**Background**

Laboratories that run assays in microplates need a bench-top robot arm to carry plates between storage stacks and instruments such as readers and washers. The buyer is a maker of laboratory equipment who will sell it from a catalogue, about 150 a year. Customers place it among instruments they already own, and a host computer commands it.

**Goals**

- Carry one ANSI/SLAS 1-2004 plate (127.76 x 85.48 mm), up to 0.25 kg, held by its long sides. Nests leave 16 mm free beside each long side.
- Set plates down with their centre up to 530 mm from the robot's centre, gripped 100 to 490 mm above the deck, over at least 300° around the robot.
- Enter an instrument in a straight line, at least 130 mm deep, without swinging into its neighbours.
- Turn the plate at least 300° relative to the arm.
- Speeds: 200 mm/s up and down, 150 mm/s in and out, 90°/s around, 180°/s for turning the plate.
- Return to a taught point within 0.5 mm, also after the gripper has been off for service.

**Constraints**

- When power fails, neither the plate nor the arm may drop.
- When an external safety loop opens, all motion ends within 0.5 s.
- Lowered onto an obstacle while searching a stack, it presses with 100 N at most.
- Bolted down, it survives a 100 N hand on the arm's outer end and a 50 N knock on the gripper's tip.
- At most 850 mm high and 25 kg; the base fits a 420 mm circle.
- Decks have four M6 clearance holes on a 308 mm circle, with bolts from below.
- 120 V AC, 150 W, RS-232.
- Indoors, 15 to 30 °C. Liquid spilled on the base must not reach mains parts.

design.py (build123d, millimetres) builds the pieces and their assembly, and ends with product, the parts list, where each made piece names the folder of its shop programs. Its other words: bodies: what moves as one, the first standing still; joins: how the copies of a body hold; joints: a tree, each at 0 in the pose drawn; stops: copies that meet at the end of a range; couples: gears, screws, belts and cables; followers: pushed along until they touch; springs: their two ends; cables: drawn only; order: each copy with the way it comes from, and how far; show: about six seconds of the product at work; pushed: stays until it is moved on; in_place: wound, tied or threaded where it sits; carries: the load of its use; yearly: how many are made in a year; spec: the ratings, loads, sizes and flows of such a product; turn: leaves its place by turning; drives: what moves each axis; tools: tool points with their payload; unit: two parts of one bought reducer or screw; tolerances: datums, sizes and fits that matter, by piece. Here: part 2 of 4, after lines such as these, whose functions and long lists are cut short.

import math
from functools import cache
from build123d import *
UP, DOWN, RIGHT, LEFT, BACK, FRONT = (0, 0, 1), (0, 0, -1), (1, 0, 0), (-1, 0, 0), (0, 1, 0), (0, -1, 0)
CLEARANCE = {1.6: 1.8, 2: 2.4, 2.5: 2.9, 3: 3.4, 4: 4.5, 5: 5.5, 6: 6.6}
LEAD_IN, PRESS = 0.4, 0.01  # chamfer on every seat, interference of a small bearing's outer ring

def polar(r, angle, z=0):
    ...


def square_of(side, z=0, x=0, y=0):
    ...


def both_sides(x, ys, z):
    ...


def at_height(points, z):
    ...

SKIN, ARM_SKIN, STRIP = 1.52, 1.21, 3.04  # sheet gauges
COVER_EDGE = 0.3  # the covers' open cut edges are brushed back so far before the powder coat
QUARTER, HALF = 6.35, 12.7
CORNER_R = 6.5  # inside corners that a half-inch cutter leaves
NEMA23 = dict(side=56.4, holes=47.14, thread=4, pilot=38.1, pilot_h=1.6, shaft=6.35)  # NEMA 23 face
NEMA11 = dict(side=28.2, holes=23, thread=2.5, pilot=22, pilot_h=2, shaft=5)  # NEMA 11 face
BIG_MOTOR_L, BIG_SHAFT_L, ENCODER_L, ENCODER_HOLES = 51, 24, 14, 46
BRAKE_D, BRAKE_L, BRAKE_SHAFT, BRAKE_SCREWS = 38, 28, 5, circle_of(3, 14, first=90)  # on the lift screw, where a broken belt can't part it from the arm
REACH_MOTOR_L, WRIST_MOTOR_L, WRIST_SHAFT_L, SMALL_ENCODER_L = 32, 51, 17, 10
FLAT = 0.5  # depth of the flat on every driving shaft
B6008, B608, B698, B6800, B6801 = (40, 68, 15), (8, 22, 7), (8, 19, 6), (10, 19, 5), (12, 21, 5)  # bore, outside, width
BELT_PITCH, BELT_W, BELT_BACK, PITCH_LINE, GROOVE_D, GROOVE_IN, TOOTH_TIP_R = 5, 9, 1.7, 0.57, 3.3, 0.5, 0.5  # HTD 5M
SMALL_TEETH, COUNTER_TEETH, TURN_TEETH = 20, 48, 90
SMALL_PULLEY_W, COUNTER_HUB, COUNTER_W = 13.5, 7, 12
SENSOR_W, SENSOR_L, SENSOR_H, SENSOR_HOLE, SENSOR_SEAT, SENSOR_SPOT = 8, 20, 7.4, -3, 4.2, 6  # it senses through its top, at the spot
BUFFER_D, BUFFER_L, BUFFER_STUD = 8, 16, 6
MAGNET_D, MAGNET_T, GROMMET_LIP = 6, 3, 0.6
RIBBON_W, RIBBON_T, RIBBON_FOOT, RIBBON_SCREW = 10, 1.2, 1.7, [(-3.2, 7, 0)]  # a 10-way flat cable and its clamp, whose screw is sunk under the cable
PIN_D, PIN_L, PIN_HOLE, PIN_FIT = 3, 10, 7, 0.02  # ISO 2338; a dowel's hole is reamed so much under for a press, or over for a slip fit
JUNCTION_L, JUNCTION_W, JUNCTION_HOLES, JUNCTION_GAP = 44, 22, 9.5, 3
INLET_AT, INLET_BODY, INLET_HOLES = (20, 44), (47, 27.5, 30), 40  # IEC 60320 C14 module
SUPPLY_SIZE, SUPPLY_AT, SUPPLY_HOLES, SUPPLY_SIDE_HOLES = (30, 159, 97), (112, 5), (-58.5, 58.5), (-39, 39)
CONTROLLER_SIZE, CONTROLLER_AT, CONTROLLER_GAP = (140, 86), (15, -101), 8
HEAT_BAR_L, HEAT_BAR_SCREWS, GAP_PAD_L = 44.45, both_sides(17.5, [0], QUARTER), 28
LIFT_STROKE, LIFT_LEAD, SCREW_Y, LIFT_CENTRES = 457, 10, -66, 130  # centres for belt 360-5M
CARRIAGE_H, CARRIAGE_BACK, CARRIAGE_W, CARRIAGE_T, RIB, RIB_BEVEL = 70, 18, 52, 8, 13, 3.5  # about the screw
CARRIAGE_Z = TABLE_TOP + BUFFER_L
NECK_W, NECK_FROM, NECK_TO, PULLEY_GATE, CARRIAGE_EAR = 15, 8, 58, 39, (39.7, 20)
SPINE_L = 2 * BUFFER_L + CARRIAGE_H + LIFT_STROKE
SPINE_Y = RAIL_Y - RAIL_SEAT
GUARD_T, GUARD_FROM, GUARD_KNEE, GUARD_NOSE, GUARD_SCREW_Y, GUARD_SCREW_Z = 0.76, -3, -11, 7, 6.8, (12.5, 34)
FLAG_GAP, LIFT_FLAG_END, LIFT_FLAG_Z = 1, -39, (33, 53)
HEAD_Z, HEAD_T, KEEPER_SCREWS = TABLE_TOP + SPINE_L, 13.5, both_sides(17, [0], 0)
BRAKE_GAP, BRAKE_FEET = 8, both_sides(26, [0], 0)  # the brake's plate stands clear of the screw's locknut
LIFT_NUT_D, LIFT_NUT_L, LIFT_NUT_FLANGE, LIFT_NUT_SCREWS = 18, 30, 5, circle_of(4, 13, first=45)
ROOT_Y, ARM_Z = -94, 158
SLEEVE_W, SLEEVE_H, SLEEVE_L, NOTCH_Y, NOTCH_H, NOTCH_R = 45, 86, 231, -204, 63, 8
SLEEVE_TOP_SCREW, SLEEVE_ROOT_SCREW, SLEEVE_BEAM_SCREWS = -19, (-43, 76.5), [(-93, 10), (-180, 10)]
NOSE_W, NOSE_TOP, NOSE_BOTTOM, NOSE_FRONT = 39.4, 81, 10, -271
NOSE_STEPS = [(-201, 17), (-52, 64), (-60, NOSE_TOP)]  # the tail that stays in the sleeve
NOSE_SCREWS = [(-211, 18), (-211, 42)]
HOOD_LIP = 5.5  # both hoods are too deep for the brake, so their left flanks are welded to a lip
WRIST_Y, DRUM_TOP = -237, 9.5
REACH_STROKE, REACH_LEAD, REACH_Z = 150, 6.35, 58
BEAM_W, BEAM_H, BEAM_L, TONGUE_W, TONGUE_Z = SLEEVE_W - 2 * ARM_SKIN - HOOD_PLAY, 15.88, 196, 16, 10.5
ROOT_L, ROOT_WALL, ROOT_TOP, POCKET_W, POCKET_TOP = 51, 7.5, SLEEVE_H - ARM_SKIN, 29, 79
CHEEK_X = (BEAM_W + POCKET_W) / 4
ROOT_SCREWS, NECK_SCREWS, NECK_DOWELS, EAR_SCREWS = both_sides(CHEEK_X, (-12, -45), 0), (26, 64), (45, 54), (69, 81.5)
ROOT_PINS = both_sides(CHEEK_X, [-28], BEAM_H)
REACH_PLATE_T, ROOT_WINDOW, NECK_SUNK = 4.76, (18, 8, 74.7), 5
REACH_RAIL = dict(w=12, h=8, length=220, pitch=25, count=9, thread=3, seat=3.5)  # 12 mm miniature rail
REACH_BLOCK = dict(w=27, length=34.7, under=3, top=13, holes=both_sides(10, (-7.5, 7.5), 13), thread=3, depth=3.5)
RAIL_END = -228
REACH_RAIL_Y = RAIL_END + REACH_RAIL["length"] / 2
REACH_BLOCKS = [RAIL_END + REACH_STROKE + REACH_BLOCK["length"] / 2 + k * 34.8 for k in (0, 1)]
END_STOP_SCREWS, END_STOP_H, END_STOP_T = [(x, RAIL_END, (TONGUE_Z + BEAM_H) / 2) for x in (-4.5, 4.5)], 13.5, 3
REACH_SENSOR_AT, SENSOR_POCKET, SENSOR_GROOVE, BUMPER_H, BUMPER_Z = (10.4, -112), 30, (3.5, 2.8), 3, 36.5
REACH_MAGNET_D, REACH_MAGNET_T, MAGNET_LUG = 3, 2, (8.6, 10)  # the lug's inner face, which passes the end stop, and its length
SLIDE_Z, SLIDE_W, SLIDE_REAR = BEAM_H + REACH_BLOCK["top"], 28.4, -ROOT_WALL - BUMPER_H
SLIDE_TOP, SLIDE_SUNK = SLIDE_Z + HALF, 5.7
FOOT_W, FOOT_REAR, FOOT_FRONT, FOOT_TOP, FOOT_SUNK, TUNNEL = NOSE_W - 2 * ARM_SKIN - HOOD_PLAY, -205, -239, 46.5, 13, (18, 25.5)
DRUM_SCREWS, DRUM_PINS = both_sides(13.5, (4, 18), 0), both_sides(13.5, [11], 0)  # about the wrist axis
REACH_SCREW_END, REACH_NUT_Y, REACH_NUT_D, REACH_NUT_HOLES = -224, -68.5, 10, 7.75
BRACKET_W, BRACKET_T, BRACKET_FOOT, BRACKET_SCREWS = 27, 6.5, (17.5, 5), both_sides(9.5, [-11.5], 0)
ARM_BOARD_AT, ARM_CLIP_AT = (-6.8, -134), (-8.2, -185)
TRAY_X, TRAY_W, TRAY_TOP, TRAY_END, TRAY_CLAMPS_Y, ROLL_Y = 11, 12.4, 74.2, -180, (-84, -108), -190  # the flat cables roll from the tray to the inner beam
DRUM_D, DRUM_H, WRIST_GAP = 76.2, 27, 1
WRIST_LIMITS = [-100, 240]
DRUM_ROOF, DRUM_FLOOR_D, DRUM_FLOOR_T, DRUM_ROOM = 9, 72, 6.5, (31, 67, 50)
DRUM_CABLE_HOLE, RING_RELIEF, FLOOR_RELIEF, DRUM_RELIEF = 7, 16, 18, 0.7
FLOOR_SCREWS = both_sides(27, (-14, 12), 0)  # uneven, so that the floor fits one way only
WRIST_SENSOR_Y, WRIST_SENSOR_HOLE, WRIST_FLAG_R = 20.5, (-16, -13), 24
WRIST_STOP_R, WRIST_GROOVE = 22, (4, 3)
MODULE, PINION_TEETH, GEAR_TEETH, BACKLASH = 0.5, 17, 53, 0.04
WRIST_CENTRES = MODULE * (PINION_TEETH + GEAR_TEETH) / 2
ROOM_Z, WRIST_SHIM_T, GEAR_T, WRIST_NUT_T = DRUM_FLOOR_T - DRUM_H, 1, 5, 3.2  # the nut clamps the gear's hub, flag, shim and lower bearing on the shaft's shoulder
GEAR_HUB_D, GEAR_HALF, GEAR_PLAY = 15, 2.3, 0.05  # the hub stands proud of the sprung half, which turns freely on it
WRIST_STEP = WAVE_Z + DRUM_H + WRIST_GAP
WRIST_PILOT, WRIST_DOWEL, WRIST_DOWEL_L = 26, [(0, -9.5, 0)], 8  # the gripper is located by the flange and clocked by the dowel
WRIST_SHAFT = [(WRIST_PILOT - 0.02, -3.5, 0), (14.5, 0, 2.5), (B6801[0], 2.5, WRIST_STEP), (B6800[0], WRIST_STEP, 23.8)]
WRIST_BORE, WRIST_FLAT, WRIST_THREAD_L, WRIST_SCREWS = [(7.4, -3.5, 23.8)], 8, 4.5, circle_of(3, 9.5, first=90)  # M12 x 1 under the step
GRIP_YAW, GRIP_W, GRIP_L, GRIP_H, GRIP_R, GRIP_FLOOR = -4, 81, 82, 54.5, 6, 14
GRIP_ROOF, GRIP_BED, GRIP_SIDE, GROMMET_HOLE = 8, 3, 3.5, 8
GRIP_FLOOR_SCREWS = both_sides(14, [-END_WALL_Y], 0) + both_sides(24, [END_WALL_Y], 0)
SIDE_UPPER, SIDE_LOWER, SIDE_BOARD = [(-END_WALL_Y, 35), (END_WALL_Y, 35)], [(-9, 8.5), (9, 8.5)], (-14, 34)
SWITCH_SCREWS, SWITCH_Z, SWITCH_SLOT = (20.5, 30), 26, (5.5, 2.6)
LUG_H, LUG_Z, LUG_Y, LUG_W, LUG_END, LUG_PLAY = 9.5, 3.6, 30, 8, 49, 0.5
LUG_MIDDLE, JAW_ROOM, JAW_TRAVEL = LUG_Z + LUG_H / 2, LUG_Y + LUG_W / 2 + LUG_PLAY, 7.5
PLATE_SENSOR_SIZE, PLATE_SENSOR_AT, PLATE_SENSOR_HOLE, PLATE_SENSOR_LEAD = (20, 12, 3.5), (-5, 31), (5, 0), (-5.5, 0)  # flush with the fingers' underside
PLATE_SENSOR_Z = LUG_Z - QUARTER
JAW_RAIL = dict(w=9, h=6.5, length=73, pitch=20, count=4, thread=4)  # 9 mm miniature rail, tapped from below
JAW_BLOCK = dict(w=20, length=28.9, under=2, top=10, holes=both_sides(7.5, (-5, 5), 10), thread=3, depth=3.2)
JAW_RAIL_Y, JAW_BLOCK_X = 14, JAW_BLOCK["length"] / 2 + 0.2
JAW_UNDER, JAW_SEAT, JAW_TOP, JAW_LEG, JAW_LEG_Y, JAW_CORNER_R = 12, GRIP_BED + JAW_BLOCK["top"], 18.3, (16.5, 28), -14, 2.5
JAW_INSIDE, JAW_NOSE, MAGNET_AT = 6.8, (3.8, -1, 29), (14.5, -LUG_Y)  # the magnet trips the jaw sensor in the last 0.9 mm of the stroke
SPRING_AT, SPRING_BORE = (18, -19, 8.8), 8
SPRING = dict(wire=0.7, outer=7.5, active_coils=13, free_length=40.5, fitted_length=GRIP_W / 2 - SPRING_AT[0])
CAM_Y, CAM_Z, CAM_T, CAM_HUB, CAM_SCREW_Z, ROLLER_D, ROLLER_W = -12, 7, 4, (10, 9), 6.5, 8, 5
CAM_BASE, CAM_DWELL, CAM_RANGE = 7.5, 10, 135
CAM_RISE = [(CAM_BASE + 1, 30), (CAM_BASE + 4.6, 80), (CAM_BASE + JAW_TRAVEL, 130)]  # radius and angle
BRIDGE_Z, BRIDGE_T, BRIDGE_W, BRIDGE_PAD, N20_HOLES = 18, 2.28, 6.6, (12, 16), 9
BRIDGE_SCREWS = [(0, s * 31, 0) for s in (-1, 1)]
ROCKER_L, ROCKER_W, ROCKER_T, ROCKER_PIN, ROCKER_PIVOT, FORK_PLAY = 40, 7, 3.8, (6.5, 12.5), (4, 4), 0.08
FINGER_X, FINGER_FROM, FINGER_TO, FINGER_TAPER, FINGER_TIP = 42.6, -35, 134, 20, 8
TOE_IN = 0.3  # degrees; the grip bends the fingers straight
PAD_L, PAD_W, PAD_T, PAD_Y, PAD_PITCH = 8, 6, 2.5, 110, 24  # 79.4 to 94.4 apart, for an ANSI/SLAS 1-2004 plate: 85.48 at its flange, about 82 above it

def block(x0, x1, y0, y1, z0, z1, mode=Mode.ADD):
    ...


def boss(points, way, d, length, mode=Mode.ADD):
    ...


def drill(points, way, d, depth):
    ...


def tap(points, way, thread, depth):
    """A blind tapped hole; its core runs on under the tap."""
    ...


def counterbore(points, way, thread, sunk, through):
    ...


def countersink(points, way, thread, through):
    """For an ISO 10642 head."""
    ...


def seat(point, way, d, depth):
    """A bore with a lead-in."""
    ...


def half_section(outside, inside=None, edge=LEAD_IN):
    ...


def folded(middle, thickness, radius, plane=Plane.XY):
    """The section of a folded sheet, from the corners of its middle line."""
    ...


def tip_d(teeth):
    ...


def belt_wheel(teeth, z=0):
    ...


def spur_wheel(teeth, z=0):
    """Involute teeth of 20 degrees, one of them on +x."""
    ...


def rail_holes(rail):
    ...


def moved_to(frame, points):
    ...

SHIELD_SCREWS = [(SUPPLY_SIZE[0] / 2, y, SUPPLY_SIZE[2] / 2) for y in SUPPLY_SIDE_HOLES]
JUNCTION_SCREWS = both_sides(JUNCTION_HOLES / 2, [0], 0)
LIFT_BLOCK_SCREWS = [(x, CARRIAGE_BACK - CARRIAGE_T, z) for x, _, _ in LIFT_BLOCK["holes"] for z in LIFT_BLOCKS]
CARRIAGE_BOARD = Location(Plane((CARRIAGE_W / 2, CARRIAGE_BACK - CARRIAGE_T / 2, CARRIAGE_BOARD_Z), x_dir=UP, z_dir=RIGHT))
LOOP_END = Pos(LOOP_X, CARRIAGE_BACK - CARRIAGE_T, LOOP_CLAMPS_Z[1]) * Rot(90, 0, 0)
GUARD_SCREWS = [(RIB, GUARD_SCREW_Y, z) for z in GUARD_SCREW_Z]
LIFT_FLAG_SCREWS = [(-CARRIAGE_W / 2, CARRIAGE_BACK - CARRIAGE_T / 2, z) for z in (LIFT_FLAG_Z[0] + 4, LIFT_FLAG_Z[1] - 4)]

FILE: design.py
def make_carriage():  # its neck passes through the slot, and it stays well clear of the pulley on its buffers
    neck_end, side, (ear_x, ear_z) = ROOT_Y - SCREW_Y, CARRIAGE_W / 2, CARRIAGE_EAR
    with BuildPart() as carriage:
        with BuildSketch(Plane.XZ.offset(-CARRIAGE_BACK)) as plate:
            Polygon((-side, 0), (ear_x, 0), (ear_x, ear_z), (side, ear_z), (side, CARRIAGE_H), (-side, CARRIAGE_H), align=None)
            fillet(plate.vertices().sort_by_distance((side, ear_z))[0], CORNER_R)
            RectangleRounded(PULLEY_GATE, 2 * NECK_FROM, CORNER_R, mode=Mode.SUBTRACT)
        extrude(amount=CARRIAGE_T)
        block(-RIB, RIB, -RIB, CARRIAGE_BACK, NECK_FROM, CARRIAGE_H)
        chamfer(carriage.edges().filter_by(Axis.Z).group_by(Axis.Y)[0], RIB_BEVEL)  # the cables pass here
        block(-NECK_W / 2, NECK_W / 2, neck_end, 0, NECK_FROM, NECK_TO)
        seat((0, 0, CARRIAGE_H), DOWN, LIFT_NUT_D, LIFT_NUT_L + 1)
        drill([(0, 0, CARRIAGE_H)], DOWN, 14, CARRIAGE_H)
        tap(at_height(LIFT_NUT_SCREWS, CARRIAGE_H), DOWN, 3, 9)
        drill(LIFT_BLOCK_SCREWS, BACK, CLEARANCE[5], CARRIAGE_T)
        tap([(0, neck_end, z + ARM_Z - CARRIAGE_Z) for z in NECK_SCREWS], BACK, 5, 11.5)
        drill([(0, neck_end, z + ARM_Z - CARRIAGE_Z) for z in NECK_DOWELS], BACK, 3.98, 8)
        tap(moved_to(CARRIAGE_BOARD, JUNCTION_SCREWS), LEFT, 2, 6.5)
        tap(GUARD_SCREWS, LEFT, 2, 5.5)
        tap(LIFT_FLAG_SCREWS, RIGHT, 3, 6.5)
        drill(moved_to(LOOP_END, RIBBON_SCREW), BACK, 2.5, CARRIAGE_T)
    return carriage.part


GUARD_X = RIB + JUNCTION_GAP + GUARD_T / 2
GUARD_LINE = [(GUARD_X, GUARD_SCREW_Y + 2.5), (GUARD_X, GUARD_KNEE), (GUARD_X - GUARD_NOSE, GUARD_KNEE - GUARD_NOSE)]


def make_cable_guard():  # rides on the carriage, between the arm's leads and the front post
    with BuildPart() as guard:
        extrude(folded(GUARD_LINE, GUARD_T, GUARD_T, Plane.XY.offset(NECK_FROM)), CARRIAGE_H - NECK_FROM - 0.5, dir=UP)
        for z0, z1 in ((GUARD_SCREW_Z[0] + 4.5, GUARD_SCREW_Z[1] - 4.5), (GUARD_SCREW_Z[1] + 4.5, CARRIAGE_H)):
            block(0, CARRIAGE_W, GUARD_FROM, CARRIAGE_BACK, z0, z1, Mode.SUBTRACT)
        drill(GUARD_SCREWS, RIGHT, CLEARANCE[2], RIB)
    return guard.part


LIFT_FLAG_X, LIFT_FLAG_Y = -(CARRIAGE_W + ARM_SKIN) / 2, SPINE_Y - SCREW_Y - SENSOR_H - FLAG_GAP - ARM_SKIN / 2
LIFT_FLAG_LINE = [(LIFT_FLAG_X, CARRIAGE_BACK - CARRIAGE_T), (LIFT_FLAG_X, LIFT_FLAG_Y), (LIFT_FLAG_END, LIFT_FLAG_Y)]


def make_lift_flag():  # covers the home sensor's top for the last 10 mm of the rise
    with BuildPart() as flag:
        extrude(folded(LIFT_FLAG_LINE, ARM_SKIN, ARM_SKIN, Plane.XY.offset(LIFT_FLAG_Z[0])), LIFT_FLAG_Z[1] - LIFT_FLAG_Z[0], dir=UP)
        drill(LIFT_FLAG_SCREWS, LEFT, CLEARANCE[3], ARM_SKIN)
    return flag.part


# ---------------------------------------------------------------- arm
def on_both_flanks(width, places):
    """For each flank: its points and the way into it."""
    return [([(s * width / 2, y, z) for y, z in places], (-s, 0, 0)) for s in (-1, 1)]


EAR_HOLES = [(s * CHEEK_X, -ROOT_L, z) for s in (-1, 1) for z in EAR_SCREWS]


def make_root_block():  # the reach motor lies between its cheeks
    with BuildPart() as root:
        block(-BEAM_W / 2, BEAM_W / 2, -ROOT_L, 0, BEAM_H, ROOT_TOP)
        chamfer(root.edges().filter_by(Axis.Y).group_by(Axis.Z)[-1], 1)
        with BuildSketch(Plane.XZ.offset(ROOT_WALL)):
            RectangleRounded(POCKET_W, 2 * POCKET_TOP, CORNER_R)
        extrude(amount=ROOT_L, mode=Mode.SUBTRACT)
        with BuildSketch(Plane.XZ):
            with Locations((0, ROOT_WINDOW[2])):
                SlotOverall(*ROOT_WINDOW[:2])
        extrude(amount=ROOT_WALL, mode=Mode.SUBTRACT)
        counterbore([(0, -ROOT_WALL, z) for z in NECK_SCREWS], BACK, 5, NECK_SUNK, ROOT_WALL)
        drill([(0, 0, z) for z in NECK_DOWELS], FRONT, 4.02, ROOT_WALL)
        tap(at_height(ROOT_SCREWS, BEAM_H), UP, 3, 10.5)
        drill(ROOT_PINS, UP, PIN_D + PIN_FIT, PIN_HOLE)
        tap(EAR_HOLES, BACK, 3, 6.5)
        drill([(0, SLEEVE_TOP_SCREW, ROOT_TOP)], DOWN, 3, ROOT_TOP - POCKET_TOP)
        drill([(-BEAM_W / 2, *SLEEVE_ROOT_SCREW)], RIGHT, 3, BEAM_W)
    return root.part


REACH_RAIL_SCREWS = [(0, REACH_RAIL_Y + y, BEAM_H) for y in rail_holes(REACH_RAIL)]
REACH_SENSOR = Pos(*REACH_SENSOR_AT, BEAM_H + 2 - SENSOR_H) * Rot(0, 0, 180)
REACH_MAGNET = ((MAGNET_LUG[0] + SLIDE_W / 2) / 2, REACH_SENSOR_AT[1] - SENSOR_SPOT, BEAM_H + REACH_BLOCK["under"])


def make_outer_beam():  # its tongue carries the rail on over the drum
    with BuildPart() as beam:
        block(-BEAM_W / 2, BEAM_W / 2, -BEAM_L, 0, 0, BEAM_H)
        block(-TONGUE_W / 2, TONGUE_W / 2, RAIL_END, 0, TONGUE_Z, BEAM_H)
        fillet(beam.edges().filter_by(Axis.Z).filter_by(lambda e: abs(e.center().X) < TONGUE_W and e.center().Y > RAIL_END + 1), CORNER_R)
        with BuildSketch(Plane.XY.offset(REACH_SENSOR.position.Z)):
            with Locations(REACH_SENSOR_AT):
                SlotOverall(SENSOR_POCKET, SENSOR_W + 0.4, rotation=90)
        extrude(amount=BEAM_H, mode=Mode.SUBTRACT)
        with Locations((*REACH_SENSOR_AT, BEAM_H)):  # groove for the sensor's lead
            block(-SENSOR_GROOVE[0] / 2, SENSOR_GROOVE[0] / 2, 0, -REACH_SENSOR_AT[1], -SENSOR_GROOVE[1], 0, Mode.SUBTRACT)
        drill(REACH_RAIL_SCREWS[:1], DOWN, 3, BEAM_H)
        tap(REACH_RAIL_SCREWS[1:], DOWN, 3, 6)
        tap(moved_to(REACH_SENSOR, [(0, SENSOR_HOLE, 0)]), DOWN, 3, 5.5)
        drill(ROOT_SCREWS, UP, CLEARANCE[3], BEAM_H)
        drill(ROOT_PINS, DOWN, PIN_D - PIN_FIT, PIN_HOLE)
        tap(END_STOP_SCREWS, BACK, 2.5, 6)
        for points, way in on_both_flanks(BEAM_W, SLEEVE_BEAM_SCREWS):
            tap(points, way, 3, 6.5)
    return beam.part


def make_end_stop():
    with BuildPart() as stop:
        with BuildSketch():
            RectangleRounded(TONGUE_W, END_STOP_H, 1, align=(Align.CENTER, Align.MIN))
        extrude(amount=END_STOP_T)
        drill([(x, z - TONGUE_Z, 0) for x, _, z in END_STOP_SCREWS], UP, CLEARANCE[2.5], END_STOP_T)
    return stop.part


def make_reach_motor_plate():  # about the motor's axis; it is set to the nut in its holes' clearance
    ear, top, side = EAR_SCREWS[0] - 3.5 - REACH_Z, ROOT_TOP - 0.3 - REACH_Z, NEMA11["side"] / 2 + 1
    with BuildPart() as plate:
        with BuildSketch() as outline:
            Polygon((-side, -side), (side, -side), (side, ear), (BEAM_W / 2 - 0.2, ear), (BEAM_W / 2 - 0.2, top), (0.2 - BEAM_W / 2, top), (0.2 - BEAM_W / 2, ear), (-side, ear), align=None)
            fillet(outline.vertices(), 1.7)
            with Locations((0, top)):
                RectangleRounded(20, 2 * (top - side + 1), 2, mode=Mode.SUBTRACT)  # cable way
        extrude(amount=REACH_PLATE_T)
        seat((0, 0, 0), UP, NEMA11["pilot"] + 0.1, REACH_PLATE_T)
        drill(square_of(NEMA11["holes"]), UP, CLEARANCE[2.5], REACH_PLATE_T)
        drill([(x, z - REACH_Z, 0) for x, _, z in EAR_HOLES], UP, CLEARANCE[3], REACH_PLATE_T)
    return plate.part


REACH_MOTOR_SCREWS = [moved_to(Pos(0, -ROOT_L - REACH_PLATE_T, REACH_Z + s * NEMA11["holes"] / 2), both_sides(NEMA11["holes"] / 2, [0], 0)) for s in (-1, 1)]
TRAY_Y = -ROOT_L - REACH_PLATE_T - ARM_SKIN / 2
TRAY_LINE = [(TRAY_Y, REACH_MOTOR_SCREWS[1][0][2] - 3), (TRAY_Y, TRAY_TOP - ARM_SKIN / 2), (TRAY_END, TRAY_TOP - ARM_SKIN / 2)]
ROLL_START, ROLL_END = Pos(TRAY_X, TRAY_CLAMPS_Y[0], TRAY_TOP), Pos(TRAY_X, TRAY_CLAMPS_Y[1], SLIDE_TOP)


def make_cable_tray():  # hangs on the motor's upper screws, and carries the flat cables beside and above the screw
    side, left, right, neck = POCKET_W / 2, TRAY_X - TRAY_W / 2, TRAY_X + TRAY_W / 2, TRAY_Y - 6
    with BuildPart() as tray:
        extrude(folded(TRAY_LINE, ARM_SKIN, ARM_SKIN, Plane.YZ), right, both=True)
        with BuildSketch():
            Polygon((side, 0), (-side, 0), (-side, neck), (left, neck - 20), (left, TRAY_END), (right, TRAY_END), (right, neck - 4), (side, neck), align=None)
        extrude(amount=TRAY_TOP, mode=Mode.INTERSECT)
        drill(REACH_MOTOR_SCREWS[1], FRONT, CLEARANCE[2.5], ARM_SKIN)
        drill(moved_to(ROLL_START, RIBBON_SCREW), DOWN, CLEARANCE[2.5], ARM_SKIN)
    return tray.part


BRACKET_AXIS = REACH_Z - SLIDE_TOP


def make_nut_bracket():
    with BuildPart() as bracket:
        block(-BRACKET_W / 2, BRACKET_W / 2, 0, BRACKET_T, 0, BRACKET_AXIS + 8)
        block(-BRACKET_W / 2, BRACKET_W / 2, -BRACKET_FOOT[0], 0, 0, BRACKET_FOOT[1])
        with BuildSketch(Plane.XZ):  # the nut drops into this fork
            with Locations((0, BRACKET_AXIS + REACH_NUT_D)):
                SlotCenterToCenter(2 * REACH_NUT_D, REACH_NUT_D + 0.1, rotation=90)
        extrude(amount=-BRACKET_T, mode=Mode.SUBTRACT)
        drill(both_sides(REACH_NUT_HOLES, [0], BRACKET_AXIS), BACK, 2.5, BRACKET_T)
        drill(BRACKET_SCREWS, UP, CLEARANCE[3], BRACKET_FOOT[1])
    return bracket.part


SLIDE_SCREWS = [(x, y + at, SLIDE_TOP) for at in REACH_BLOCKS for x, y, _ in REACH_BLOCK["holes"]]
ARM_BOARD = Pos(*ARM_BOARD_AT, SLIDE_TOP) * Rot(0, 0, -90)


def make_inner_beam():  # its foot straddles the rail and carries the drum
    with BuildPart() as beam:
        with BuildSketch(Plane.XY.offset(SLIDE_Z)):
            with Locations((0, FOOT_REAR)):
                Rectangle(SLIDE_W, SLIDE_REAR - FOOT_REAR, align=(Align.CENTER, Align.MIN))
                Rectangle(FOOT_W, CORNER_R, align=(Align.CENTER, Align.MIN))
            with Locations(*both_sides(SLIDE_W / 2 + CORNER_R, [FOOT_REAR + CORNER_R], 0)):
                Circle(CORNER_R, mode=Mode.SUBTRACT)
        extrude(amount=SLIDE_TOP - SLIDE_Z)
        block(-FOOT_W / 2, FOOT_W / 2, FOOT_FRONT, FOOT_REAR, DRUM_TOP, FOOT_TOP)
        block(-TUNNEL[0] / 2, TUNNEL[0] / 2, FOOT_FRONT, FOOT_REAR, DRUM_TOP, TUNNEL[1], Mode.SUBTRACT)
        _, y, z = REACH_MAGNET  # a lug beside the rail holds the home magnet over its sensor
        block(MAGNET_LUG[0], SLIDE_W / 2, y - MAGNET_LUG[1] / 2, y + MAGNET_LUG[1] / 2, z, SLIDE_Z)
        drill([REACH_MAGNET], UP, REACH_MAGNET_D + 0.1, REACH_MAGNET_T)
        with BuildSketch():
            with Locations((0, FOOT_FRONT)):
                SlotOverall(22, 14, rotation=90)  # way for the gripper's cable
        extrude(amount=FOOT_TOP, mode=Mode.SUBTRACT)
        counterbore(SLIDE_SCREWS, DOWN, 3, SLIDE_SUNK, HALF)
        counterbore(moved_to(Pos(0, WRIST_Y, FOOT_TOP), DRUM_SCREWS), DOWN, 3, FOOT_SUNK, FOOT_TOP)
        drill(moved_to(Pos(0, WRIST_Y, DRUM_TOP), DRUM_PINS), UP, PIN_D + PIN_FIT, PIN_HOLE)
        tap(moved_to(Pos(0, REACH_NUT_Y, SLIDE_TOP), BRACKET_SCREWS), DOWN, 3, 8.5)
        tap(moved_to(ARM_BOARD, JUNCTION_SCREWS), DOWN, 2, 6.5)
        tap(moved_to(ROLL_END, RIBBON_SCREW), DOWN, 2.5, 6)
        for points, way in on_both_flanks(FOOT_W, NOSE_SCREWS):
            tap(points, way, 3, 6)
    return beam.part


def hood_lines(width, bottom, top):
    """The middle lines of a hood and of its left flank."""
    x, z = (width - ARM_SKIN) / 2, top - ARM_SKIN / 2
    return [(-x, top - HOOD_LIP), (-x, z), (x, z), (x, bottom)], [(-x, bottom), (-x, top - HOOD_LIP)]


SLEEVE_LINE, SLEEVE_FLANK = hood_lines(SLEEVE_W, 0, SLEEVE_H)
NOSE_LINE, NOSE_FLANK = hood_lines(NOSE_W, NOSE_BOTTOM, NOSE_TOP)


def sleeve_sheet(line):
    with BuildPart() as sleeve:
        extrude(folded(line, ARM_SKIN, ARM_SKIN, Plane.XZ), SLEEVE_L, dir=FRONT)
        with BuildSketch(Plane.YZ):  # the notch clears the drum and the nose's screws
            with Locations((-SLEEVE_L, 0)):
                RectangleRounded(2 * (SLEEVE_L + NOTCH_Y), 2 * NOTCH_H, NOTCH_R)
        extrude(amount=SLEEVE_W, both=True, mode=Mode.SUBTRACT)
        chamfer(sleeve.edges().filter_by(lambda e: ARM_SKIN + 0.1 < e.length < SLEEVE_L - 1), COVER_EDGE)  # ends, notch and lower edge
        drill([(-SLEEVE_W / 2, y, z) for y, z in (SLEEVE_ROOT_SCREW, *SLEEVE_BEAM_SCREWS)], RIGHT, CLEARANCE[3], SLEEVE_W)
        drill([(0, SLEEVE_TOP_SCREW, SLEEVE_H)], DOWN, CLEARANCE[3], ARM_SKIN)
    return sleeve.part


def make_sleeve():
    return sleeve_sheet(SLEEVE_LINE)


def make_sleeve_flank():
    return sleeve_sheet(SLEEVE_FLANK)


def nose_sheet(line):
    (foot_y, foot_z), (tail_y, tail_z), (top_y, top_z) = NOSE_STEPS
    with BuildPart() as nose:
        extrude(folded(line, ARM_SKIN, ARM_SKIN, Plane.XZ.offset(-tail_y)), tail_y - NOSE_FRONT - ARM_SKIN, dir=FRONT)
        block(-NOSE_W, NOSE_W, foot_y, 0, 0, foot_z, Mode.SUBTRACT)
        block(-NOSE_W, NOSE_W, top_y, 0, tail_z, top_z, Mode.SUBTRACT)
        drill([(-NOSE_W / 2, y, z) for y, z in NOSE_SCREWS], RIGHT, CLEARANCE[3], NOSE_W)
    return nose.part


def make_nose_cover():
    return nose_sheet(NOSE_LINE)


def make_nose_flank():
    return nose_sheet(NOSE_FLANK)

def make_nose_cap():
    with BuildPart() as cap:
        with BuildSketch() as outline:
            Rectangle(NOSE_W, NOSE_TOP - NOSE_BOTTOM, align=(Align.CENTER, Align.MIN))
            fillet(outline.vertices().group_by(Axis.Y)[-1], 2 * ARM_SKIN)
        extrude(amount=ARM_SKIN)
    return cap.part


# ---------------------------------------------------------------- wrist
WRIST_MOTOR_SCREWS = square_of(NEMA11["holes"], -DRUM_ROOF, y=-WRIST_CENTRES)
WRIST_SENSOR = Location(Plane((0, WRIST_SENSOR_Y, -DRUM_ROOF), x_dir=BACK, z_dir=DOWN))
DRUM_OUTSIDE, FLOOR_OUTSIDE = [(DRUM_D, -DRUM_H, 0)], [(DRUM_FLOOR_D - 0.05, 0, DRUM_FLOOR_T)]
FLOOR_INSIDE = [(FLOOR_RELIEF, 0, DRUM_FLOOR_T - B6801[2]), (B6801[1] - PRESS, DRUM_FLOOR_T - B6801[2], DRUM_FLOOR_T)]


def make_wrist_drum():
    with BuildPart() as drum:
        revolve(half_section(DRUM_OUTSIDE), Axis.Z)
        seat((0, 0, -DRUM_H), UP, DRUM_FLOOR_D, DRUM_FLOOR_T)
        with BuildSketch(Plane.XY.offset(ROOM_Z)):  # room for the gears and the sensor
            RectangleRounded(*DRUM_ROOM[:2], CORNER_R)
            Circle(DRUM_ROOM[2] / 2)
        extrude(amount=-ROOM_Z - DRUM_ROOF, mode=Mode.SUBTRACT)
        seat((0, 0, -DRUM_ROOF), UP, B6800[1] - PRESS, B6800[2])
        drill([(0, 0, -DRUM_ROOF)], UP, RING_RELIEF, B6800[2] + DRUM_RELIEF)
        drill([(0, 0, 0)], DOWN, DRUM_CABLE_HOLE, DRUM_ROOF)
        drill([(0, -WRIST_CENTRES, 0)], DOWN, NEMA11["pilot"] + 0.05, NEMA11["pilot_h"] + 0.2)
        drill([(0, -WRIST_CENTRES, 0)], DOWN, 11, DRUM_ROOF)
        counterbore(WRIST_MOTOR_SCREWS, UP, 2.5, 2.6, DRUM_ROOF)
        drill([(*WRIST_SENSOR_HOLE, 0)], DOWN, 5.5, DRUM_ROOF)
        drill(DRUM_SCREWS, DOWN, 3, DRUM_ROOF)
        drill(DRUM_PINS, DOWN, PIN_D - PIN_FIT, DRUM_ROOF)
        tap(moved_to(WRIST_SENSOR, [(0, SENSOR_HOLE, 0)]), UP, 3, 5.5)
        tap(at_height(FLOOR_SCREWS, ROOM_Z), UP, 3, 7.5)
    return drum.part


def make_drum_floor():  # the gripper's stop pin runs in its groove
    width, depth = WRIST_GROOVE
    short = math.degrees((width - PIN_D) / 2 / WRIST_STOP_R)
    start, end = (90 + GRIP_YAW + limit + s * short for limit, s in zip(WRIST_LIMITS, (1, -1)))
    with BuildPart() as floor:
        revolve(half_section(FLOOR_OUTSIDE, FLOOR_INSIDE), Axis.Z)
        with BuildSketch():
            with BuildLine(mode=Mode.PRIVATE) as way:
                CenterArc((0, 0), WRIST_STOP_R, start, end - start)
            SlotArc(way.edge(), width)
        extrude(amount=depth, mode=Mode.SUBTRACT)
        countersink(FLOOR_SCREWS, UP, 3, DRUM_FLOOR_T)
    return floor.part


def make_wrist_shaft():  # hollow, for the gripper's cable; its flat drives gear and flag
    d = B6801[0]
    with BuildPart() as shaft:
        revolve(half_section(WRIST_SHAFT, WRIST_BORE), Axis.Z)
        block(d / 2 - FLAT, d, -d, d, WRIST_FLAT, WRIST_STEP, Mode.SUBTRACT)
        drill(WRIST_SCREWS, DOWN, 3, -WRIST_SHAFT[0][1])
        drill(WRIST_DOWEL, DOWN, PIN_D + PIN_FIT, -WRIST_SHAFT[0][1])
    return shaft.part


def d_hole(play):
    """For the wrist shaft."""
    r = (B6801[0] + play) / 2
    with BuildSketch() as hole:
        Circle(r)
        with Locations((2 * r - FLAT, 0)):
            Rectangle(2 * r, 2 * r, mode=Mode.SUBTRACT)
    return hole.sketch


def make_wrist_flag():  # covers the sensor through the lower half of the range, so the way home is always known
    edge = math.degrees(math.atan2(WRIST_SENSOR_Y, SENSOR_SPOT)) - GRIP_YAW - sum(WRIST_LIMITS) / 2
    with BuildPart() as flag:
        with BuildSketch():
            Circle(WRIST_FLAG_R)
            with Locations(Rot(0, 0, edge)):
                Rectangle(2 * WRIST_FLAG_R, WRIST_FLAG_R, align=(Align.CENTER, Align.MAX), mode=Mode.SUBTRACT)
            Circle(10)
        extrude(amount=SKIN)
        extrude(d_hole(0.2), SKIN, mode=Mode.SUBTRACT)
    return flag.part


# ---------------------------------------------------------------- gripper
def gripper_side(bottom, plane):
    with BuildSketch(plane) as side:
        with Locations((0, bottom)):
            Rectangle(GRIP_L, GRIP_H - bottom, align=(Align.CENTER, Align.MIN))
        fillet(side.vertices().group_by(Axis.Y)[-1], GRIP_R)
    return side.sketch


def make_gripper_housing():
    flange_z = WRIST_SHAFT[0][1]
    with BuildPart() as housing:
        extrude(gripper_side(GRIP_FLOOR, Plane.YZ), GRIP_W / 2, both=True)
        block(-GRIP_W, GRIP_W, QUARTER - GRIP_L / 2, GRIP_L / 2 - QUARTER, 0, GRIP_H - GRIP_ROOF, Mode.SUBTRACT)
        seat((0, 0, GRIP_H), DOWN, WRIST_PILOT, -flange_z)
        drill([(0, 0, GRIP_H + flange_z)], DOWN, 10, GROMMET_LIP)
        drill([(0, 0, GRIP_H)], DOWN, GROMMET_HOLE, GRIP_ROOF)
        drill(at_height(WRIST_SCREWS, GRIP_H), DOWN, CLEARANCE[3], GRIP_ROOF)
        drill(at_height(WRIST_DOWEL, GRIP_H), DOWN, PIN_D - PIN_FIT, GRIP_ROOF)
        drill([(0, WRIST_STOP_R, GRIP_H)], DOWN, PIN_D - PIN_FIT, GRIP_ROOF)  # stop pin
        tap(at_height(GRIP_FLOOR_SCREWS, GRIP_FLOOR), UP, 3, 7)
        for points, way in on_both_flanks(GRIP_W, SIDE_UPPER):
            tap(points, way, 2.5, 6)
        with BuildSketch(Plane.XZ.offset(GRIP_L / 2)):  # the jaw sensor is set in these slots
            with Locations(*[(x - SWITCH_SLOT[0] / 2, SWITCH_Z) for x in SWITCH_SCREWS]):
                SlotCenterToCenter(*SWITCH_SLOT)
        extrude(amount=-QUARTER, mode=Mode.SUBTRACT)
    return housing.part


JAW_RAIL_SCREWS = [(x, JAW_RAIL_Y, 0) for x in rail_holes(JAW_RAIL)]
PLATE_SENSOR_SEAT = Pos(*PLATE_SENSOR_AT, PLATE_SENSOR_Z + PLATE_SENSOR_SIZE[2])


def make_gripper_floor():
    boss_l = 2 * (JAW_ROOM - BRIDGE_SCREWS[1][1])
    with BuildPart() as floor:
        block(-GRIP_W / 2, GRIP_W / 2, -GRIP_L / 2, GRIP_L / 2, 0, GRIP_FLOOR)
        with BuildSketch(Plane.XY.offset(GRIP_BED)) as room:  # for the jaws and their lugs
            Rectangle(GRIP_W - 2 * GRIP_SIDE, 2 * JAW_ROOM)
            with Locations((0, -LUG_Y), (0, LUG_Y)):
                Rectangle(GRIP_W, LUG_W + 2 * LUG_PLAY)
            with Locations(*BRIDGE_SCREWS):
                Rectangle(BRIDGE_W, boss_l, mode=Mode.SUBTRACT)
            fillet([v for v in room.vertices() if abs(v.X) < BRIDGE_W and abs(v.Y) > LUG_Y], BRIDGE_W / 2)
        extrude(amount=GRIP_FLOOR, mode=Mode.SUBTRACT)
        with BuildSketch():  # bosses for the bridge, which also locate the housing
            with Locations(*BRIDGE_SCREWS):
                Rectangle(BRIDGE_W, boss_l)
        extrude(amount=BRIDGE_Z)
        drill(GRIP_FLOOR_SCREWS, UP, CLEARANCE[3], GRIP_FLOOR)
        tap(at_height(BRIDGE_SCREWS, BRIDGE_Z), DOWN, 3, 7)
        countersink(JAW_RAIL_SCREWS, UP, JAW_RAIL["thread"], GRIP_BED)
        drill([(-GRIP_W / 2, *SPRING_AT[1:])], RIGHT, SPRING_BORE, GRIP_W)
        drill([(-GRIP_W / 2, y, z) for y, z in SIDE_LOWER], RIGHT, 2.5, GRIP_W)
        with BuildSketch():  # this recess points the plate sensor
            with Locations((PLATE_SENSOR_AT[0], PLATE_SENSOR_AT[1] - PLATE_SENSOR_SIZE[1] / 2 - 3.5)):
                RectangleRounded(PLATE_SENSOR_SIZE[0] + 0.2, GRIP_L / 2, 3.5, align=(Align.CENTER, Align.MIN))
        extrude(amount=PLATE_SENSOR_SEAT.position.Z, mode=Mode.SUBTRACT)
        tap(moved_to(PLATE_SENSOR_SEAT, [PLATE_SENSOR_HOLE]), UP, 3, 5.5)
        drill(moved_to(PLATE_SENSOR_SEAT, [PLATE_SENSOR_LEAD]), UP, 5.5, GRIP_BED)  # passes its plug
    return floor.part


SIDE_BOARD_SCREWS = [(SIDE_BOARD[0] + x, SIDE_BOARD[1]) for x, _, _ in JUNCTION_SCREWS]


def side_plate(with_board):
    with BuildPart() as plate:
        extrude(gripper_side(0, Plane.XY), SKIN, dir=UP)
        with BuildSketch():
            with Locations((-LUG_Y, LUG_MIDDLE), (LUG_Y, LUG_MIDDLE)):
                RectangleRounded(LUG_W + 2 * LUG_PLAY, LUG_H + 2 * LUG_PLAY, 0.8)
        extrude(amount=SKIN, mode=Mode.SUBTRACT)
        drill(at_height(SIDE_UPPER + SIDE_LOWER, 0), UP, CLEARANCE[2.5], SKIN)
        if with_board:
            drill(at_height(SIDE_BOARD_SCREWS, 0), UP, CLEARANCE[2], SKIN)
    return plate.part


def make_right_side_plate():
    return side_plate(with_board=True)


def make_left_side_plate():
    return side_plate(with_board=False)


FINGER_SCREWS = [(FINGER_X + QUARTER / 2, s * LUG_Y, 0) for s in (-1, 1)]
JAW_SCREWS = [(JAW_BLOCK_X + y, JAW_RAIL_Y + x, JAW_TOP) for x, y, _ in JAW_BLOCK["holes"]]
ROLLER_AT = (CAM_BASE + ROLLER_D / 2, CAM_Y, JAW_UNDER)
JAW_PINS = [(s * ROCKER_PIN[0], JAW_RAIL_Y + s * ROCKER_PIN[1], JAW_SEAT + 1) for s in (1, -1)]


def mirrored(points):
    return [(-x, y, z) for x, y, z in points]


def jaw_body():
    """A deck on the ball block, and two legs whose lugs come out through the side plate."""
    (leg, out), (nose, nose_from, nose_to), end = JAW_LEG, JAW_NOSE, LUG_Y + LUG_W / 2
    with BuildPart() as jaw:
        with BuildSketch(Plane.XY.offset(JAW_UNDER)) as deck:
            corners = [(JAW_INSIDE, nose_from), (leg, nose_to)]
            Polygon((JAW_INSIDE, -end), (out, -end), (out, end), (leg, end), corners[1], (nose, nose_to), (nose, nose_from), corners[0], align=None)
            fillet([deck.vertices().sort_by_distance(p)[0] for p in corners], JAW_CORNER_R)
        extrude(amount=JAW_TOP - JAW_UNDER)
        block(0, out, JAW_RAIL_Y - JAW_BLOCK["w"] / 2, end, 0, JAW_SEAT, Mode.SUBTRACT)
        block(leg, out, end - LUG_W, end, LUG_Z, JAW_TOP)
        block(leg, LUG_END, end - LUG_W, end, LUG_Z, LUG_Z + LUG_H)
        with BuildSketch(Plane.XY.offset(LUG_Z)) as foot:
            Polygon((leg, -end), (LUG_END, -end), (LUG_END, LUG_W - end), (out, LUG_W - end), (out, JAW_LEG_Y), (leg, JAW_LEG_Y), align=None)
            fillet(foot.vertices().sort_by_distance((out, LUG_W - end))[0], JAW_CORNER_R)
        extrude(amount=LUG_H)
        countersink(JAW_SCREWS, DOWN, JAW_BLOCK["thread"], JAW_TOP)
        drill([ROLLER_AT], UP, 4, JAW_TOP)
        drill([SPRING_AT], RIGHT, SPRING_BORE, out - SPRING_AT[0])
        drill(FINGER_SCREWS, UP, CLEARANCE[3], JAW_TOP)
    return jaw.part


def make_right_jaw():
    with BuildPart() as jaw:
        add(jaw_body())
        drill(at_height(JAW_PINS[:1], JAW_TOP), DOWN, PIN_D - PIN_FIT, JAW_TOP)
        drill([(*MAGNET_AT, JAW_TOP)], DOWN, MAGNET_D + 0.1, MAGNET_T)
    return jaw.part


def make_left_jaw():
    with BuildPart() as jaw:
        mirror(jaw_body(), Plane.YZ)
        drill(at_height(JAW_PINS[1:], JAW_TOP), DOWN, PIN_D - PIN_FIT, JAW_TOP)
    return jaw.part


def make_grip_cam():  # two greased spirals spread the jaws by their rollers; each ends in a dwell, so that no stroke ends on a stop
    top, r = CAM_RISE[-1][0], ROLLER_D / 2
    with BuildPart() as cam:
        with BuildSketch():
            with BuildLine():
                for start in (0, 180):
                    face = CenterArc((0, 0), CAM_BASE, start + CAM_DWELL, -CAM_DWELL)
                    for radius, angle in CAM_RISE:
                        face = TangentArc(face @ 1, polar(radius, start - angle), tangent=face % 1)
                    back = moved_to(Rot(0, 0, start + CAM_DWELL - 180), [(math.sqrt(top**2 - r**2), r), (CAM_BASE + r, r), (CAM_BASE, 0)])
                    RadiusArc(face @ 1, back[0], top)
                    Line(back[0], back[1])
                    RadiusArc(back[1], back[2], -r)
            make_face()
        extrude(amount=CAM_T, dir=UP)
        boss([(0, 0, 0)], UP, *CAM_HUB)
        drill([(0, 0, 0)], UP, 3.02, CAM_HUB[1])
        drill([(0, 0, CAM_SCREW_Z)], LEFT, 3, CAM_HUB[0])
    return cam.part


N20_SCREWS = [(0, s * N20_HOLES / 2, 0) for s in (-1, 1)]


def make_motor_bridge():  # carries the motor and the rocker's pivot
    with BuildPart() as bridge:
        with BuildSketch():
            RectangleRounded(BRIDGE_W, 2 * JAW_ROOM, 1)
            with Locations((0, CAM_Y)):
                RectangleRounded(*BRIDGE_PAD, 2)
        extrude(amount=BRIDGE_T)
        drill([(0, CAM_Y, 0)], UP, 4.1, BRIDGE_T)
        drill(moved_to(Pos(0, CAM_Y), N20_SCREWS), UP, CLEARANCE[1.6], BRIDGE_T)
        drill(BRIDGE_SCREWS, UP, CLEARANCE[3], BRIDGE_T)
        drill([(0, JAW_RAIL_Y, 0)], UP, 3, BRIDGE_T)
    return bridge.part


def make_rocker():  # its greased forks take a pin of each jaw, and keep the plate in the middle
    with BuildPart() as rocker:
        with BuildSketch():
            RectangleRounded(ROCKER_L, ROCKER_W, 1)
            with PolarLocations(ROCKER_L / 2, 2):
                SlotCenterToCenter(ROCKER_L - 2 * math.hypot(*ROCKER_PIN) + 1, PIN_D + FORK_PLAY, mode=Mode.SUBTRACT)
        extrude(amount=ROCKER_T)
        drill([(0, 0, 0)], UP, ROCKER_PIVOT[0] + 0.03, ROCKER_T)
    return rocker.part


FINGER_FACE = Pos(0, LUG_Y + LUG_W / 2) * Rot(0, 0, TOE_IN)


@cache
def make_finger():
    heel, toe = (p[:2] for p in moved_to(FINGER_FACE, [(0, 0), (0, FINGER_TO - FINGER_TIP - FINGER_FACE.position.Y)]))
    with BuildPart() as finger:
        with BuildSketch():
            Polygon((0, FINGER_FROM), (QUARTER, FINGER_FROM), (QUARTER, FINGER_TO - FINGER_TAPER), (4, FINGER_TO), (1, FINGER_TO), toe, heel, align=None)
        extrude(amount=QUARTER)
        drill(moved_to(Pos(-FINGER_X, 0), FINGER_SCREWS), UP, 3, QUARTER)
    return finger.part


@cache
def make_finger_pad():  # cut from adhesive-backed sheet
    with BuildPart() as pad:
        with BuildSketch():
            RectangleRounded(PAD_L, PAD_W, 1)
        extrude(amount=PAD_T)
    return pad.part


@cache
def make_jaw_spring():
    with BuildPart() as spring:
        boss([(0, 0, 0)], UP, SPRING["outer"], SPRING["fitted_length"])
        drill([(0, 0, 0)], UP, SPRING["outer"] - 2 * SPRING["wire"], SPRING["fitted_length"])
    return spring.part


# ---------------------------------------------------------------- bought parts
HEADS = {  # diameter, height and key size of the head
    "ISO4762": {1.6: (3, 1.6, 1.5), 2.5: (4.5, 2.5, 2), 3: (5.5, 3, 2.5), 4: (7, 4, 3), 5: (8.5, 5, 4), 6: (10, 6, 5)},
    "ISO7045": {2: (4, 1.6, 2.1), 2.5: (5, 2.1, 2.8), 3: (5.6, 2.4, 3), 4: (8, 3.1, 4.3), 5: (9.5, 3.7, 4.8)},
    "ISO10642": {2.5: (5.6, 1.55, 1.5), 3: (6.72, 1.86, 2), 4: (8.96, 2.48, 2.5)},
    "ISO4026": {3: (3, 0, 1.5), 4: (4, 0, 2)},
}


def read_screw(spec):
    standard, size = spec.split()
    return (standard, *map(float, size[1:].split("x")))


@cache
def make_screw(spec):
    standard, d, length = read_screw(spec)
    head, high, key = HEADS[standard][d]
    top = high if standard in ("ISO4762", "ISO7045") else 0
    with BuildPart() as screw:
        boss([(0, 0, 0)], DOWN, d, length)
        chamfer(screw.edges().sort_by(Axis.Z)[0], 0.12 * d)
        if standard == "ISO10642":
            Cone(d / 2, head / 2, high, align=(Align.CENTER, Align.CENTER, Align.MAX))
        elif top:
            boss([(0, 0, 0)], UP, head, high)
            fillet(screw.edges().sort_by(Axis.Z)[-1], high * (0.55 if standard == "ISO7045" else 0.1))
        with BuildSketch(Plane.XY.offset(top)):
            if standard == "ISO7045":
                Rectangle(key, key / 4)
                Rectangle(key / 4, key)
            else:
                RegularPolygon(key / 2, 6, major_radius=False)
        extrude(amount=-0.45 * d, mode=Mode.SUBTRACT)
    return screw.part


def make_nut(d, across, high):
    with BuildPart() as nut:
        with BuildSketch():
            RegularPolygon(across / 2, 6, major_radius=False)
            Circle(d / 2, mode=Mode.SUBTRACT)
        extrude(amount=high)
    return nut.part


@cache
def make_ring(bore, outside, length):
    with BuildPart() as ring:
        boss([(0, 0, 0)], UP, outside, length)
        if bore:
            drill([(0, 0, 0)], UP, bore, length)
    return ring.part


@cache
def make_stepped(steps, bore=0):
    with BuildPart() as part:
        for d, z0, z1 in steps:
            boss([(0, 0, z0)], UP, d, z1 - z0)
        if bore:
            drill([(0, 0, steps[0][1])], UP, bore, steps[-1][2] - steps[0][1])
    return part.part


@cache
def make_bearing_ring(size, inner):
    bore, outside, width = size
    split = bore + 0.32 * (outside - bore)
    with BuildPart() as ring:
        revolve(half_section([(split if inner else outside, 0, width)], [(bore if inner else split + 0.1, 0, width)], 0.3), Axis.Z)
    return ring.part


SPINDLE_NUT = dict(bore=40, outside=58, nose=48, high=9, slot=(2.5, 6))
SCREW_NUT = dict(bore=8, outside=16, nose=12, high=5.3, slot=(1.5, 3))


def make_locknut(bore, outside, nose, high, slot):
    """Its nose bears at z = 0."""
    with BuildPart() as nut:
        revolve(half_section([(outside, -high, -1), (nose, -1, 0)], [(bore, -high, 0)]), Axis.Z)
        with PolarLocations(outside / 2, 4):
            Box(2 * slot[0], slot[1], 2 * high, mode=Mode.SUBTRACT)
    return nut.part


ENCODER_SCREWS = [(0, s * ENCODER_HOLES / 2, 0) for s in (-1, 1)]


def motor_holes(face, length):
    """Its tapped holes: places, way, thread and depth."""
    front = [(square_of(face["holes"]), DOWN, face["thread"], 1.8 * face["thread"])]
    return front + [(at_height(ENCODER_SCREWS, -length), UP, 3, 6.5)] * (face is NEMA23)


def make_stator(face, length):
    side = face["side"]
    with BuildPart() as stator:
        block(-side / 2, side / 2, -side / 2, side / 2, -length, 0)
        chamfer(stator.edges().filter_by(Axis.Z), side / 16)
        boss([(0, 0, 0)], UP, face["pilot"], face["pilot_h"])
        block(side / 2, side / 2 + 3.4, -6, 6, 2 - length, 8 - length)  # socket
        drill([(0, 0, -length)], UP, face["shaft"] + 0.2, length + face["pilot_h"])
        drill([(0, 0, 8 - length)], UP, 0.6 * side + 0.4, length - 16)
        for hole in motor_holes(face, length):
            drill(*hole)
    return stator.part


def make_rotor(face, length, shaft, tail):
    d = face["shaft"]
    with BuildPart() as rotor:
        boss([(0, 0, shaft)], DOWN, d, shaft + length + tail)
        boss([(0, 0, 8.1 - length)], UP, 0.6 * face["side"], length - 16.2)
        if shaft > 4:
            block(d / 2 - FLAT, d, -d, d, 4, shaft, Mode.SUBTRACT)
    return rotor.part


def make_brake():
    with BuildPart() as brake:
        boss([(0, 0, 0)], UP, BRAKE_D, BRAKE_L)
        drill([(0, 0, 0)], UP, BRAKE_SHAFT + 0.2, BRAKE_L)
        drill(BRAKE_SCREWS, UP, 3, 5.5)
    return brake.part


@cache
def make_encoder():
    with BuildPart() as encoder:
        with BuildSketch():
            with Locations((5.5, 0)):
                RectangleRounded(41, 30, 8)
        extrude(amount=-ENCODER_L)
        with BuildSketch():
            SlotCenterToCenter(ENCODER_HOLES, 8, rotation=90)
        extrude(amount=-2.5)
        drill([(0, 0, 0)], DOWN, NEMA23["shaft"] + 0.4, ENCODER_L - 1)
        drill(ENCODER_SCREWS, DOWN, 3.2, 2.5)
    return encoder.part


@cache
def make_small_encoder():
    with BuildPart() as encoder:
        boss([(0, 0, 0)], DOWN, 22, SMALL_ENCODER_L)
        drill([(0, 0, 0)], DOWN, NEMA11["shaft"] + 0.4, SMALL_ENCODER_L - 1)
    return encoder.part


@cache
def make_small_pulley(bore):
    with BuildPart() as pulley:
        extrude(belt_wheel(SMALL_TEETH), SMALL_PULLEY_W)
        boss([(0, 0, 0), (0, 0, SMALL_PULLEY_W - 1.2)], UP, 35, 1.2)
        drill([(0, 0, 0)], UP, bore, SMALL_PULLEY_W)
        drill([(0, 0, SMALL_PULLEY_W / 2)], RIGHT, 4, 20)
    return pulley.part


def make_counter_pulley():
    with BuildPart() as pulley:
        extrude(belt_wheel(COUNTER_TEETH, COUNTER_HUB), COUNTER_W)
        boss([(0, 0, 0)], UP, 24, COUNTER_HUB)
        drill([(0, 0, 0)], UP, B608[0], COUNTER_HUB + COUNTER_W)
        drill([(0, 0, COUNTER_HUB / 2)], RIGHT, 4, 12)
    return pulley.part


def make_belt(first, second, centres):
    """Round the first wheel at the origin and the second on +x; its teeth are not drawn."""
    with BuildPart() as belt:
        with BuildSketch():
            for more, mode in ((BELT_BACK, Mode.ADD), (0, Mode.SUBTRACT)):
                a, b = tip_d(first) / 2 + more, tip_d(second) / 2 + more
                lean = math.degrees(math.acos((a - b) / centres))
                (ax, ay, _), (bx, by, _) = polar(a, lean), polar(b, lean)
                with BuildLine():
                    ThreePointArc((ax, ay), (-a, 0), (ax, -ay))
                    ThreePointArc((centres + bx, by), (centres + b, 0), (centres + bx, -by))
                    Line((ax, ay), (centres + bx, by))
                    Line((ax, -ay), (centres + bx, -by))
                make_face(mode=mode)
        extrude(amount=BELT_W / 2, both=True)
    return belt.part


def rail_section(rail, play):
    with BuildSketch(Plane.XZ) as section:
        Rectangle(rail["w"] + 2 * play, rail["h"] + play, align=(Align.CENTER, Align.MIN))
        with Locations(*[(s * rail["w"] / 2, 0.68 * rail["h"]) for s in (-1, 1)]):
            Rectangle(2.4 - 2 * play, 2.4 - 2 * play, mode=Mode.SUBTRACT)  # ball tracks
    return section.sketch


def make_rail(rail):
    with BuildPart() as bar:
        extrude(rail_section(rail, 0), rail["length"] / 2, both=True)
        holes = [(0, y, rail["h"]) for y in rail_holes(rail)]
        if "seat" in rail:
            counterbore(holes, DOWN, rail["thread"], rail["h"] - rail["seat"], rail["h"])
        else:
            drill(holes, DOWN, rail["thread"], rail["h"])
    return bar.part


def make_rail_block(rail, size):
    with BuildPart() as runner:
        block(-size["w"] / 2, size["w"] / 2, -size["length"] / 2, size["length"] / 2, size["under"], size["top"])
        extrude(rail_section(rail, 0.02), size["length"], both=True, mode=Mode.SUBTRACT)
        drill(size["holes"], DOWN, size["thread"], size["depth"])
    return runner.part


LIFT_COLLAR = SPINE_L + HEAD_T - 2 * B698[2]
LIFT_THREAD_END = SPINE_L + HEAD_T + 6
LIFT_SCREW = (  # the last step carries the brake's hub and the encoder's disc
    (8, -B608[2], BUFFER_L), (12, BUFFER_L, LIFT_COLLAR - 3), (11, LIFT_COLLAR - 3, LIFT_COLLAR), (8, LIFT_COLLAR, LIFT_THREAD_END),
    (BRAKE_SHAFT, LIFT_THREAD_END, SPINE_L + HEAD_T + BRAKE_GAP + STRIP + BRAKE_L + 8))


def make_lift_screw():
    with BuildPart() as screw:
        revolve(half_section(LIFT_SCREW), Axis.Z)
        block(4 - FLAT, 8, -8, 8, 3, 14, Mode.SUBTRACT)
    return screw.part


def make_lift_nut():
    with BuildPart() as nut:
        boss([(0, 0, 0)], UP, 32, LIFT_NUT_FLANGE)
        boss([(0, 0, 0)], DOWN, LIFT_NUT_D - 0.1, LIFT_NUT_L)
        drill([(0, 0, LIFT_NUT_FLANGE)], DOWN, 12.1, 40)
        drill(LIFT_NUT_SCREWS, UP, CLEARANCE[3], LIFT_NUT_FLANGE)
    return nut.part


def make_reach_screw():
    """The motor's own shaft, from its face; the motor's preloaded bearings take the thrust."""
    start = NEMA11["pilot_h"] + 0.5
    with BuildPart() as screw:
        add(make_rotor(NEMA11, REACH_MOTOR_L, start, 8))
        revolve(half_section([(QUARTER, start, -ROOT_L - REACH_SCREW_END)]), Axis.Z)
    return screw.part


def make_reach_nut():
    with BuildPart() as nut:
        with BuildSketch():
            SlotOverall(21, 14)
        extrude(amount=3)
        boss([(0, 0, 0)], DOWN, REACH_NUT_D, 9)
        drill([(0, 0, 3)], DOWN, QUARTER + 0.1, 12)
        drill(both_sides(REACH_NUT_HOLES, [0], 0), UP, CLEARANCE[2.5], 3)
    return nut.part


PINION_Z = (6, 12.3, WRIST_SHAFT_L)  # hub, teeth and end, from the motor's face


def make_pinion():
    hub, teeth, end = PINION_Z
    with BuildPart() as pinion:
        extrude(spur_wheel(PINION_TEETH, teeth - hub), end - teeth, dir=UP)
        boss([(0, 0, 0)], UP, 10, teeth - hub)
        drill([(0, 0, 0)], UP, NEMA11["shaft"], end - hub)
        drill([(0, 0, 3)], RIGHT, 3, 5)
    return pinion.part


GEAR_SPREAD = math.degrees(2 * BACKLASH / (MODULE * GEAR_TEETH))


def make_wrist_gear():
    """The half that is one with the hub; the hub alone takes the shaft's flat and the nut's clamp."""
    with BuildPart() as gear:
        extrude(spur_wheel(GEAR_TEETH).rotate(Axis.Z, -GEAR_SPREAD), GEAR_HALF, dir=UP)
        boss([(0, 0, 0)], UP, GEAR_HUB_D, GEAR_T)
        extrude(d_hole(0.02), GEAR_T, mode=Mode.SUBTRACT)
    return gear.part


def make_sprung_half():
    """Springs inside the gear turn it on the hub, until the two halves bear on both flanks of the pinion."""
    with BuildPart() as half:
        extrude(spur_wheel(GEAR_TEETH).rotate(Axis.Z, GEAR_SPREAD), GEAR_HALF, dir=UP)
        drill([(0, 0, 0)], UP, GEAR_HUB_D + 0.03, GEAR_HALF)
    return half.part


def make_grip_motor():
    with BuildPart() as motor:
        block(-5, 5, -6, 6, -9, 0)
        with BuildSketch(Plane.XY.offset(-9)):
            Circle(6)
            Rectangle(10, 12, mode=Mode.INTERSECT)
        extrude(amount=-15)
        boss([(0, 0, 0)], UP, 4, 0.7)
        drill([(0, 0, 0.7)], DOWN, 3.05, 7.7)
        drill(N20_SCREWS, DOWN, 1.6, 2.5)
    return motor.part


def make_grip_motor_shaft():
    with BuildPart() as shaft:
        boss([(0, 0, -7)], UP, 3, 17)
        block(1.5 - FLAT, 3, -3, 3, 2, 10, Mode.SUBTRACT)
    return shaft.part


@cache
def make_home_sensor():
    with BuildPart() as sensor:
        block(-SENSOR_W / 2, SENSOR_W / 2, -SENSOR_L / 2, SENSOR_L / 2, 0, SENSOR_H)
        counterbore([(0, SENSOR_HOLE, SENSOR_H)], DOWN, 3, SENSOR_H - SENSOR_SEAT, SENSOR_H)
        drill([(0, SENSOR_SPOT, SENSOR_H)], DOWN, 5, 0.1)
    return sensor.part


JAW_SENSOR_HOLES = [(x - sum(SWITCH_SCREWS) / 2, 0, 0) for x in SWITCH_SCREWS]


def make_jaw_sensor():  # it senses downward at the spot midway between its screws
    with BuildPart() as sensor:
        block(-7.2, 7.2, 0, 4, -3, 3)
        drill(JAW_SENSOR_HOLES, BACK, 2, 4)
        drill([(0, 2, -3)], UP, 2, 0.1)
    return sensor.part


def make_plate_sensor():  # it looks along +y, within the pads' height, so that it sees whatever they hold
    w, length, h = PLATE_SENSOR_SIZE
    with BuildPart() as sensor:
        block(-w / 2, w / 2, -length / 2, length / 2, -h, 0)
        countersink([(*PLATE_SENSOR_HOLE, -h)], UP, 3, h)
        drill([(x, length / 2, -h / 2) for x in (-2, 2)], FRONT, 2.4, 0.2)  # lenses
    return sensor.part


SUPPLY_THREADS = ([(0, y, 0) for y in SUPPLY_HOLES], UP, 3, 4.5), (SHIELD_SCREWS, LEFT, 3, 5.5)


def make_supply():
    w, length, h = SUPPLY_SIZE
    with BuildPart() as supply:
        block(-w / 2, w / 2, -length / 2, length / 2, 0, h)
        block(-w / 2, 0, length / 2 - 14, length / 2, 4, h, Mode.SUBTRACT)  # terminal strip
        with Locations(*[(-w / 2, y, h / 2) for y in range(-66, 55, 10)]):
            Box(2, 4, h - 24, mode=Mode.SUBTRACT)
        for holes in SUPPLY_THREADS:
            drill(*holes)
    return supply.part


def make_gap_pad():
    """As squeezed between heat bar and board."""
    with BuildPart() as pad:
        block(-GAP_PAD_L / 2, GAP_PAD_L / 2, -HALF / 2, HALF / 2, QUARTER, CONTROLLER_GAP)
    return pad.part


def make_inlet():
    w, h, deep = INLET_BODY
    with BuildPart() as inlet:
        block(-w / 2 - 3, w / 2 + 3, 0, 3, -INLET_HOLES / 2 - 5, INLET_HOLES / 2 + 5)
        block(-w / 2, w / 2, -deep, 0, -h / 2, h / 2)
        chamfer(inlet.edges().filter_by(Axis.Y).filter_by(lambda e: e.length > 10), 1)
        block(-21, 3, -13, 3, -8, 8, Mode.SUBTRACT)
        block(9, 21, 3, 5, -9, 9)  # rocker
        boss([(-16, -13, -2), (-9, -13, 2), (-2, -13, -2)], BACK, 2.5, 12)
        drill([(0, 0, s * INLET_HOLES / 2) for s in (-1, 1)], BACK, CLEARANCE[3], 3)
    return inlet.part
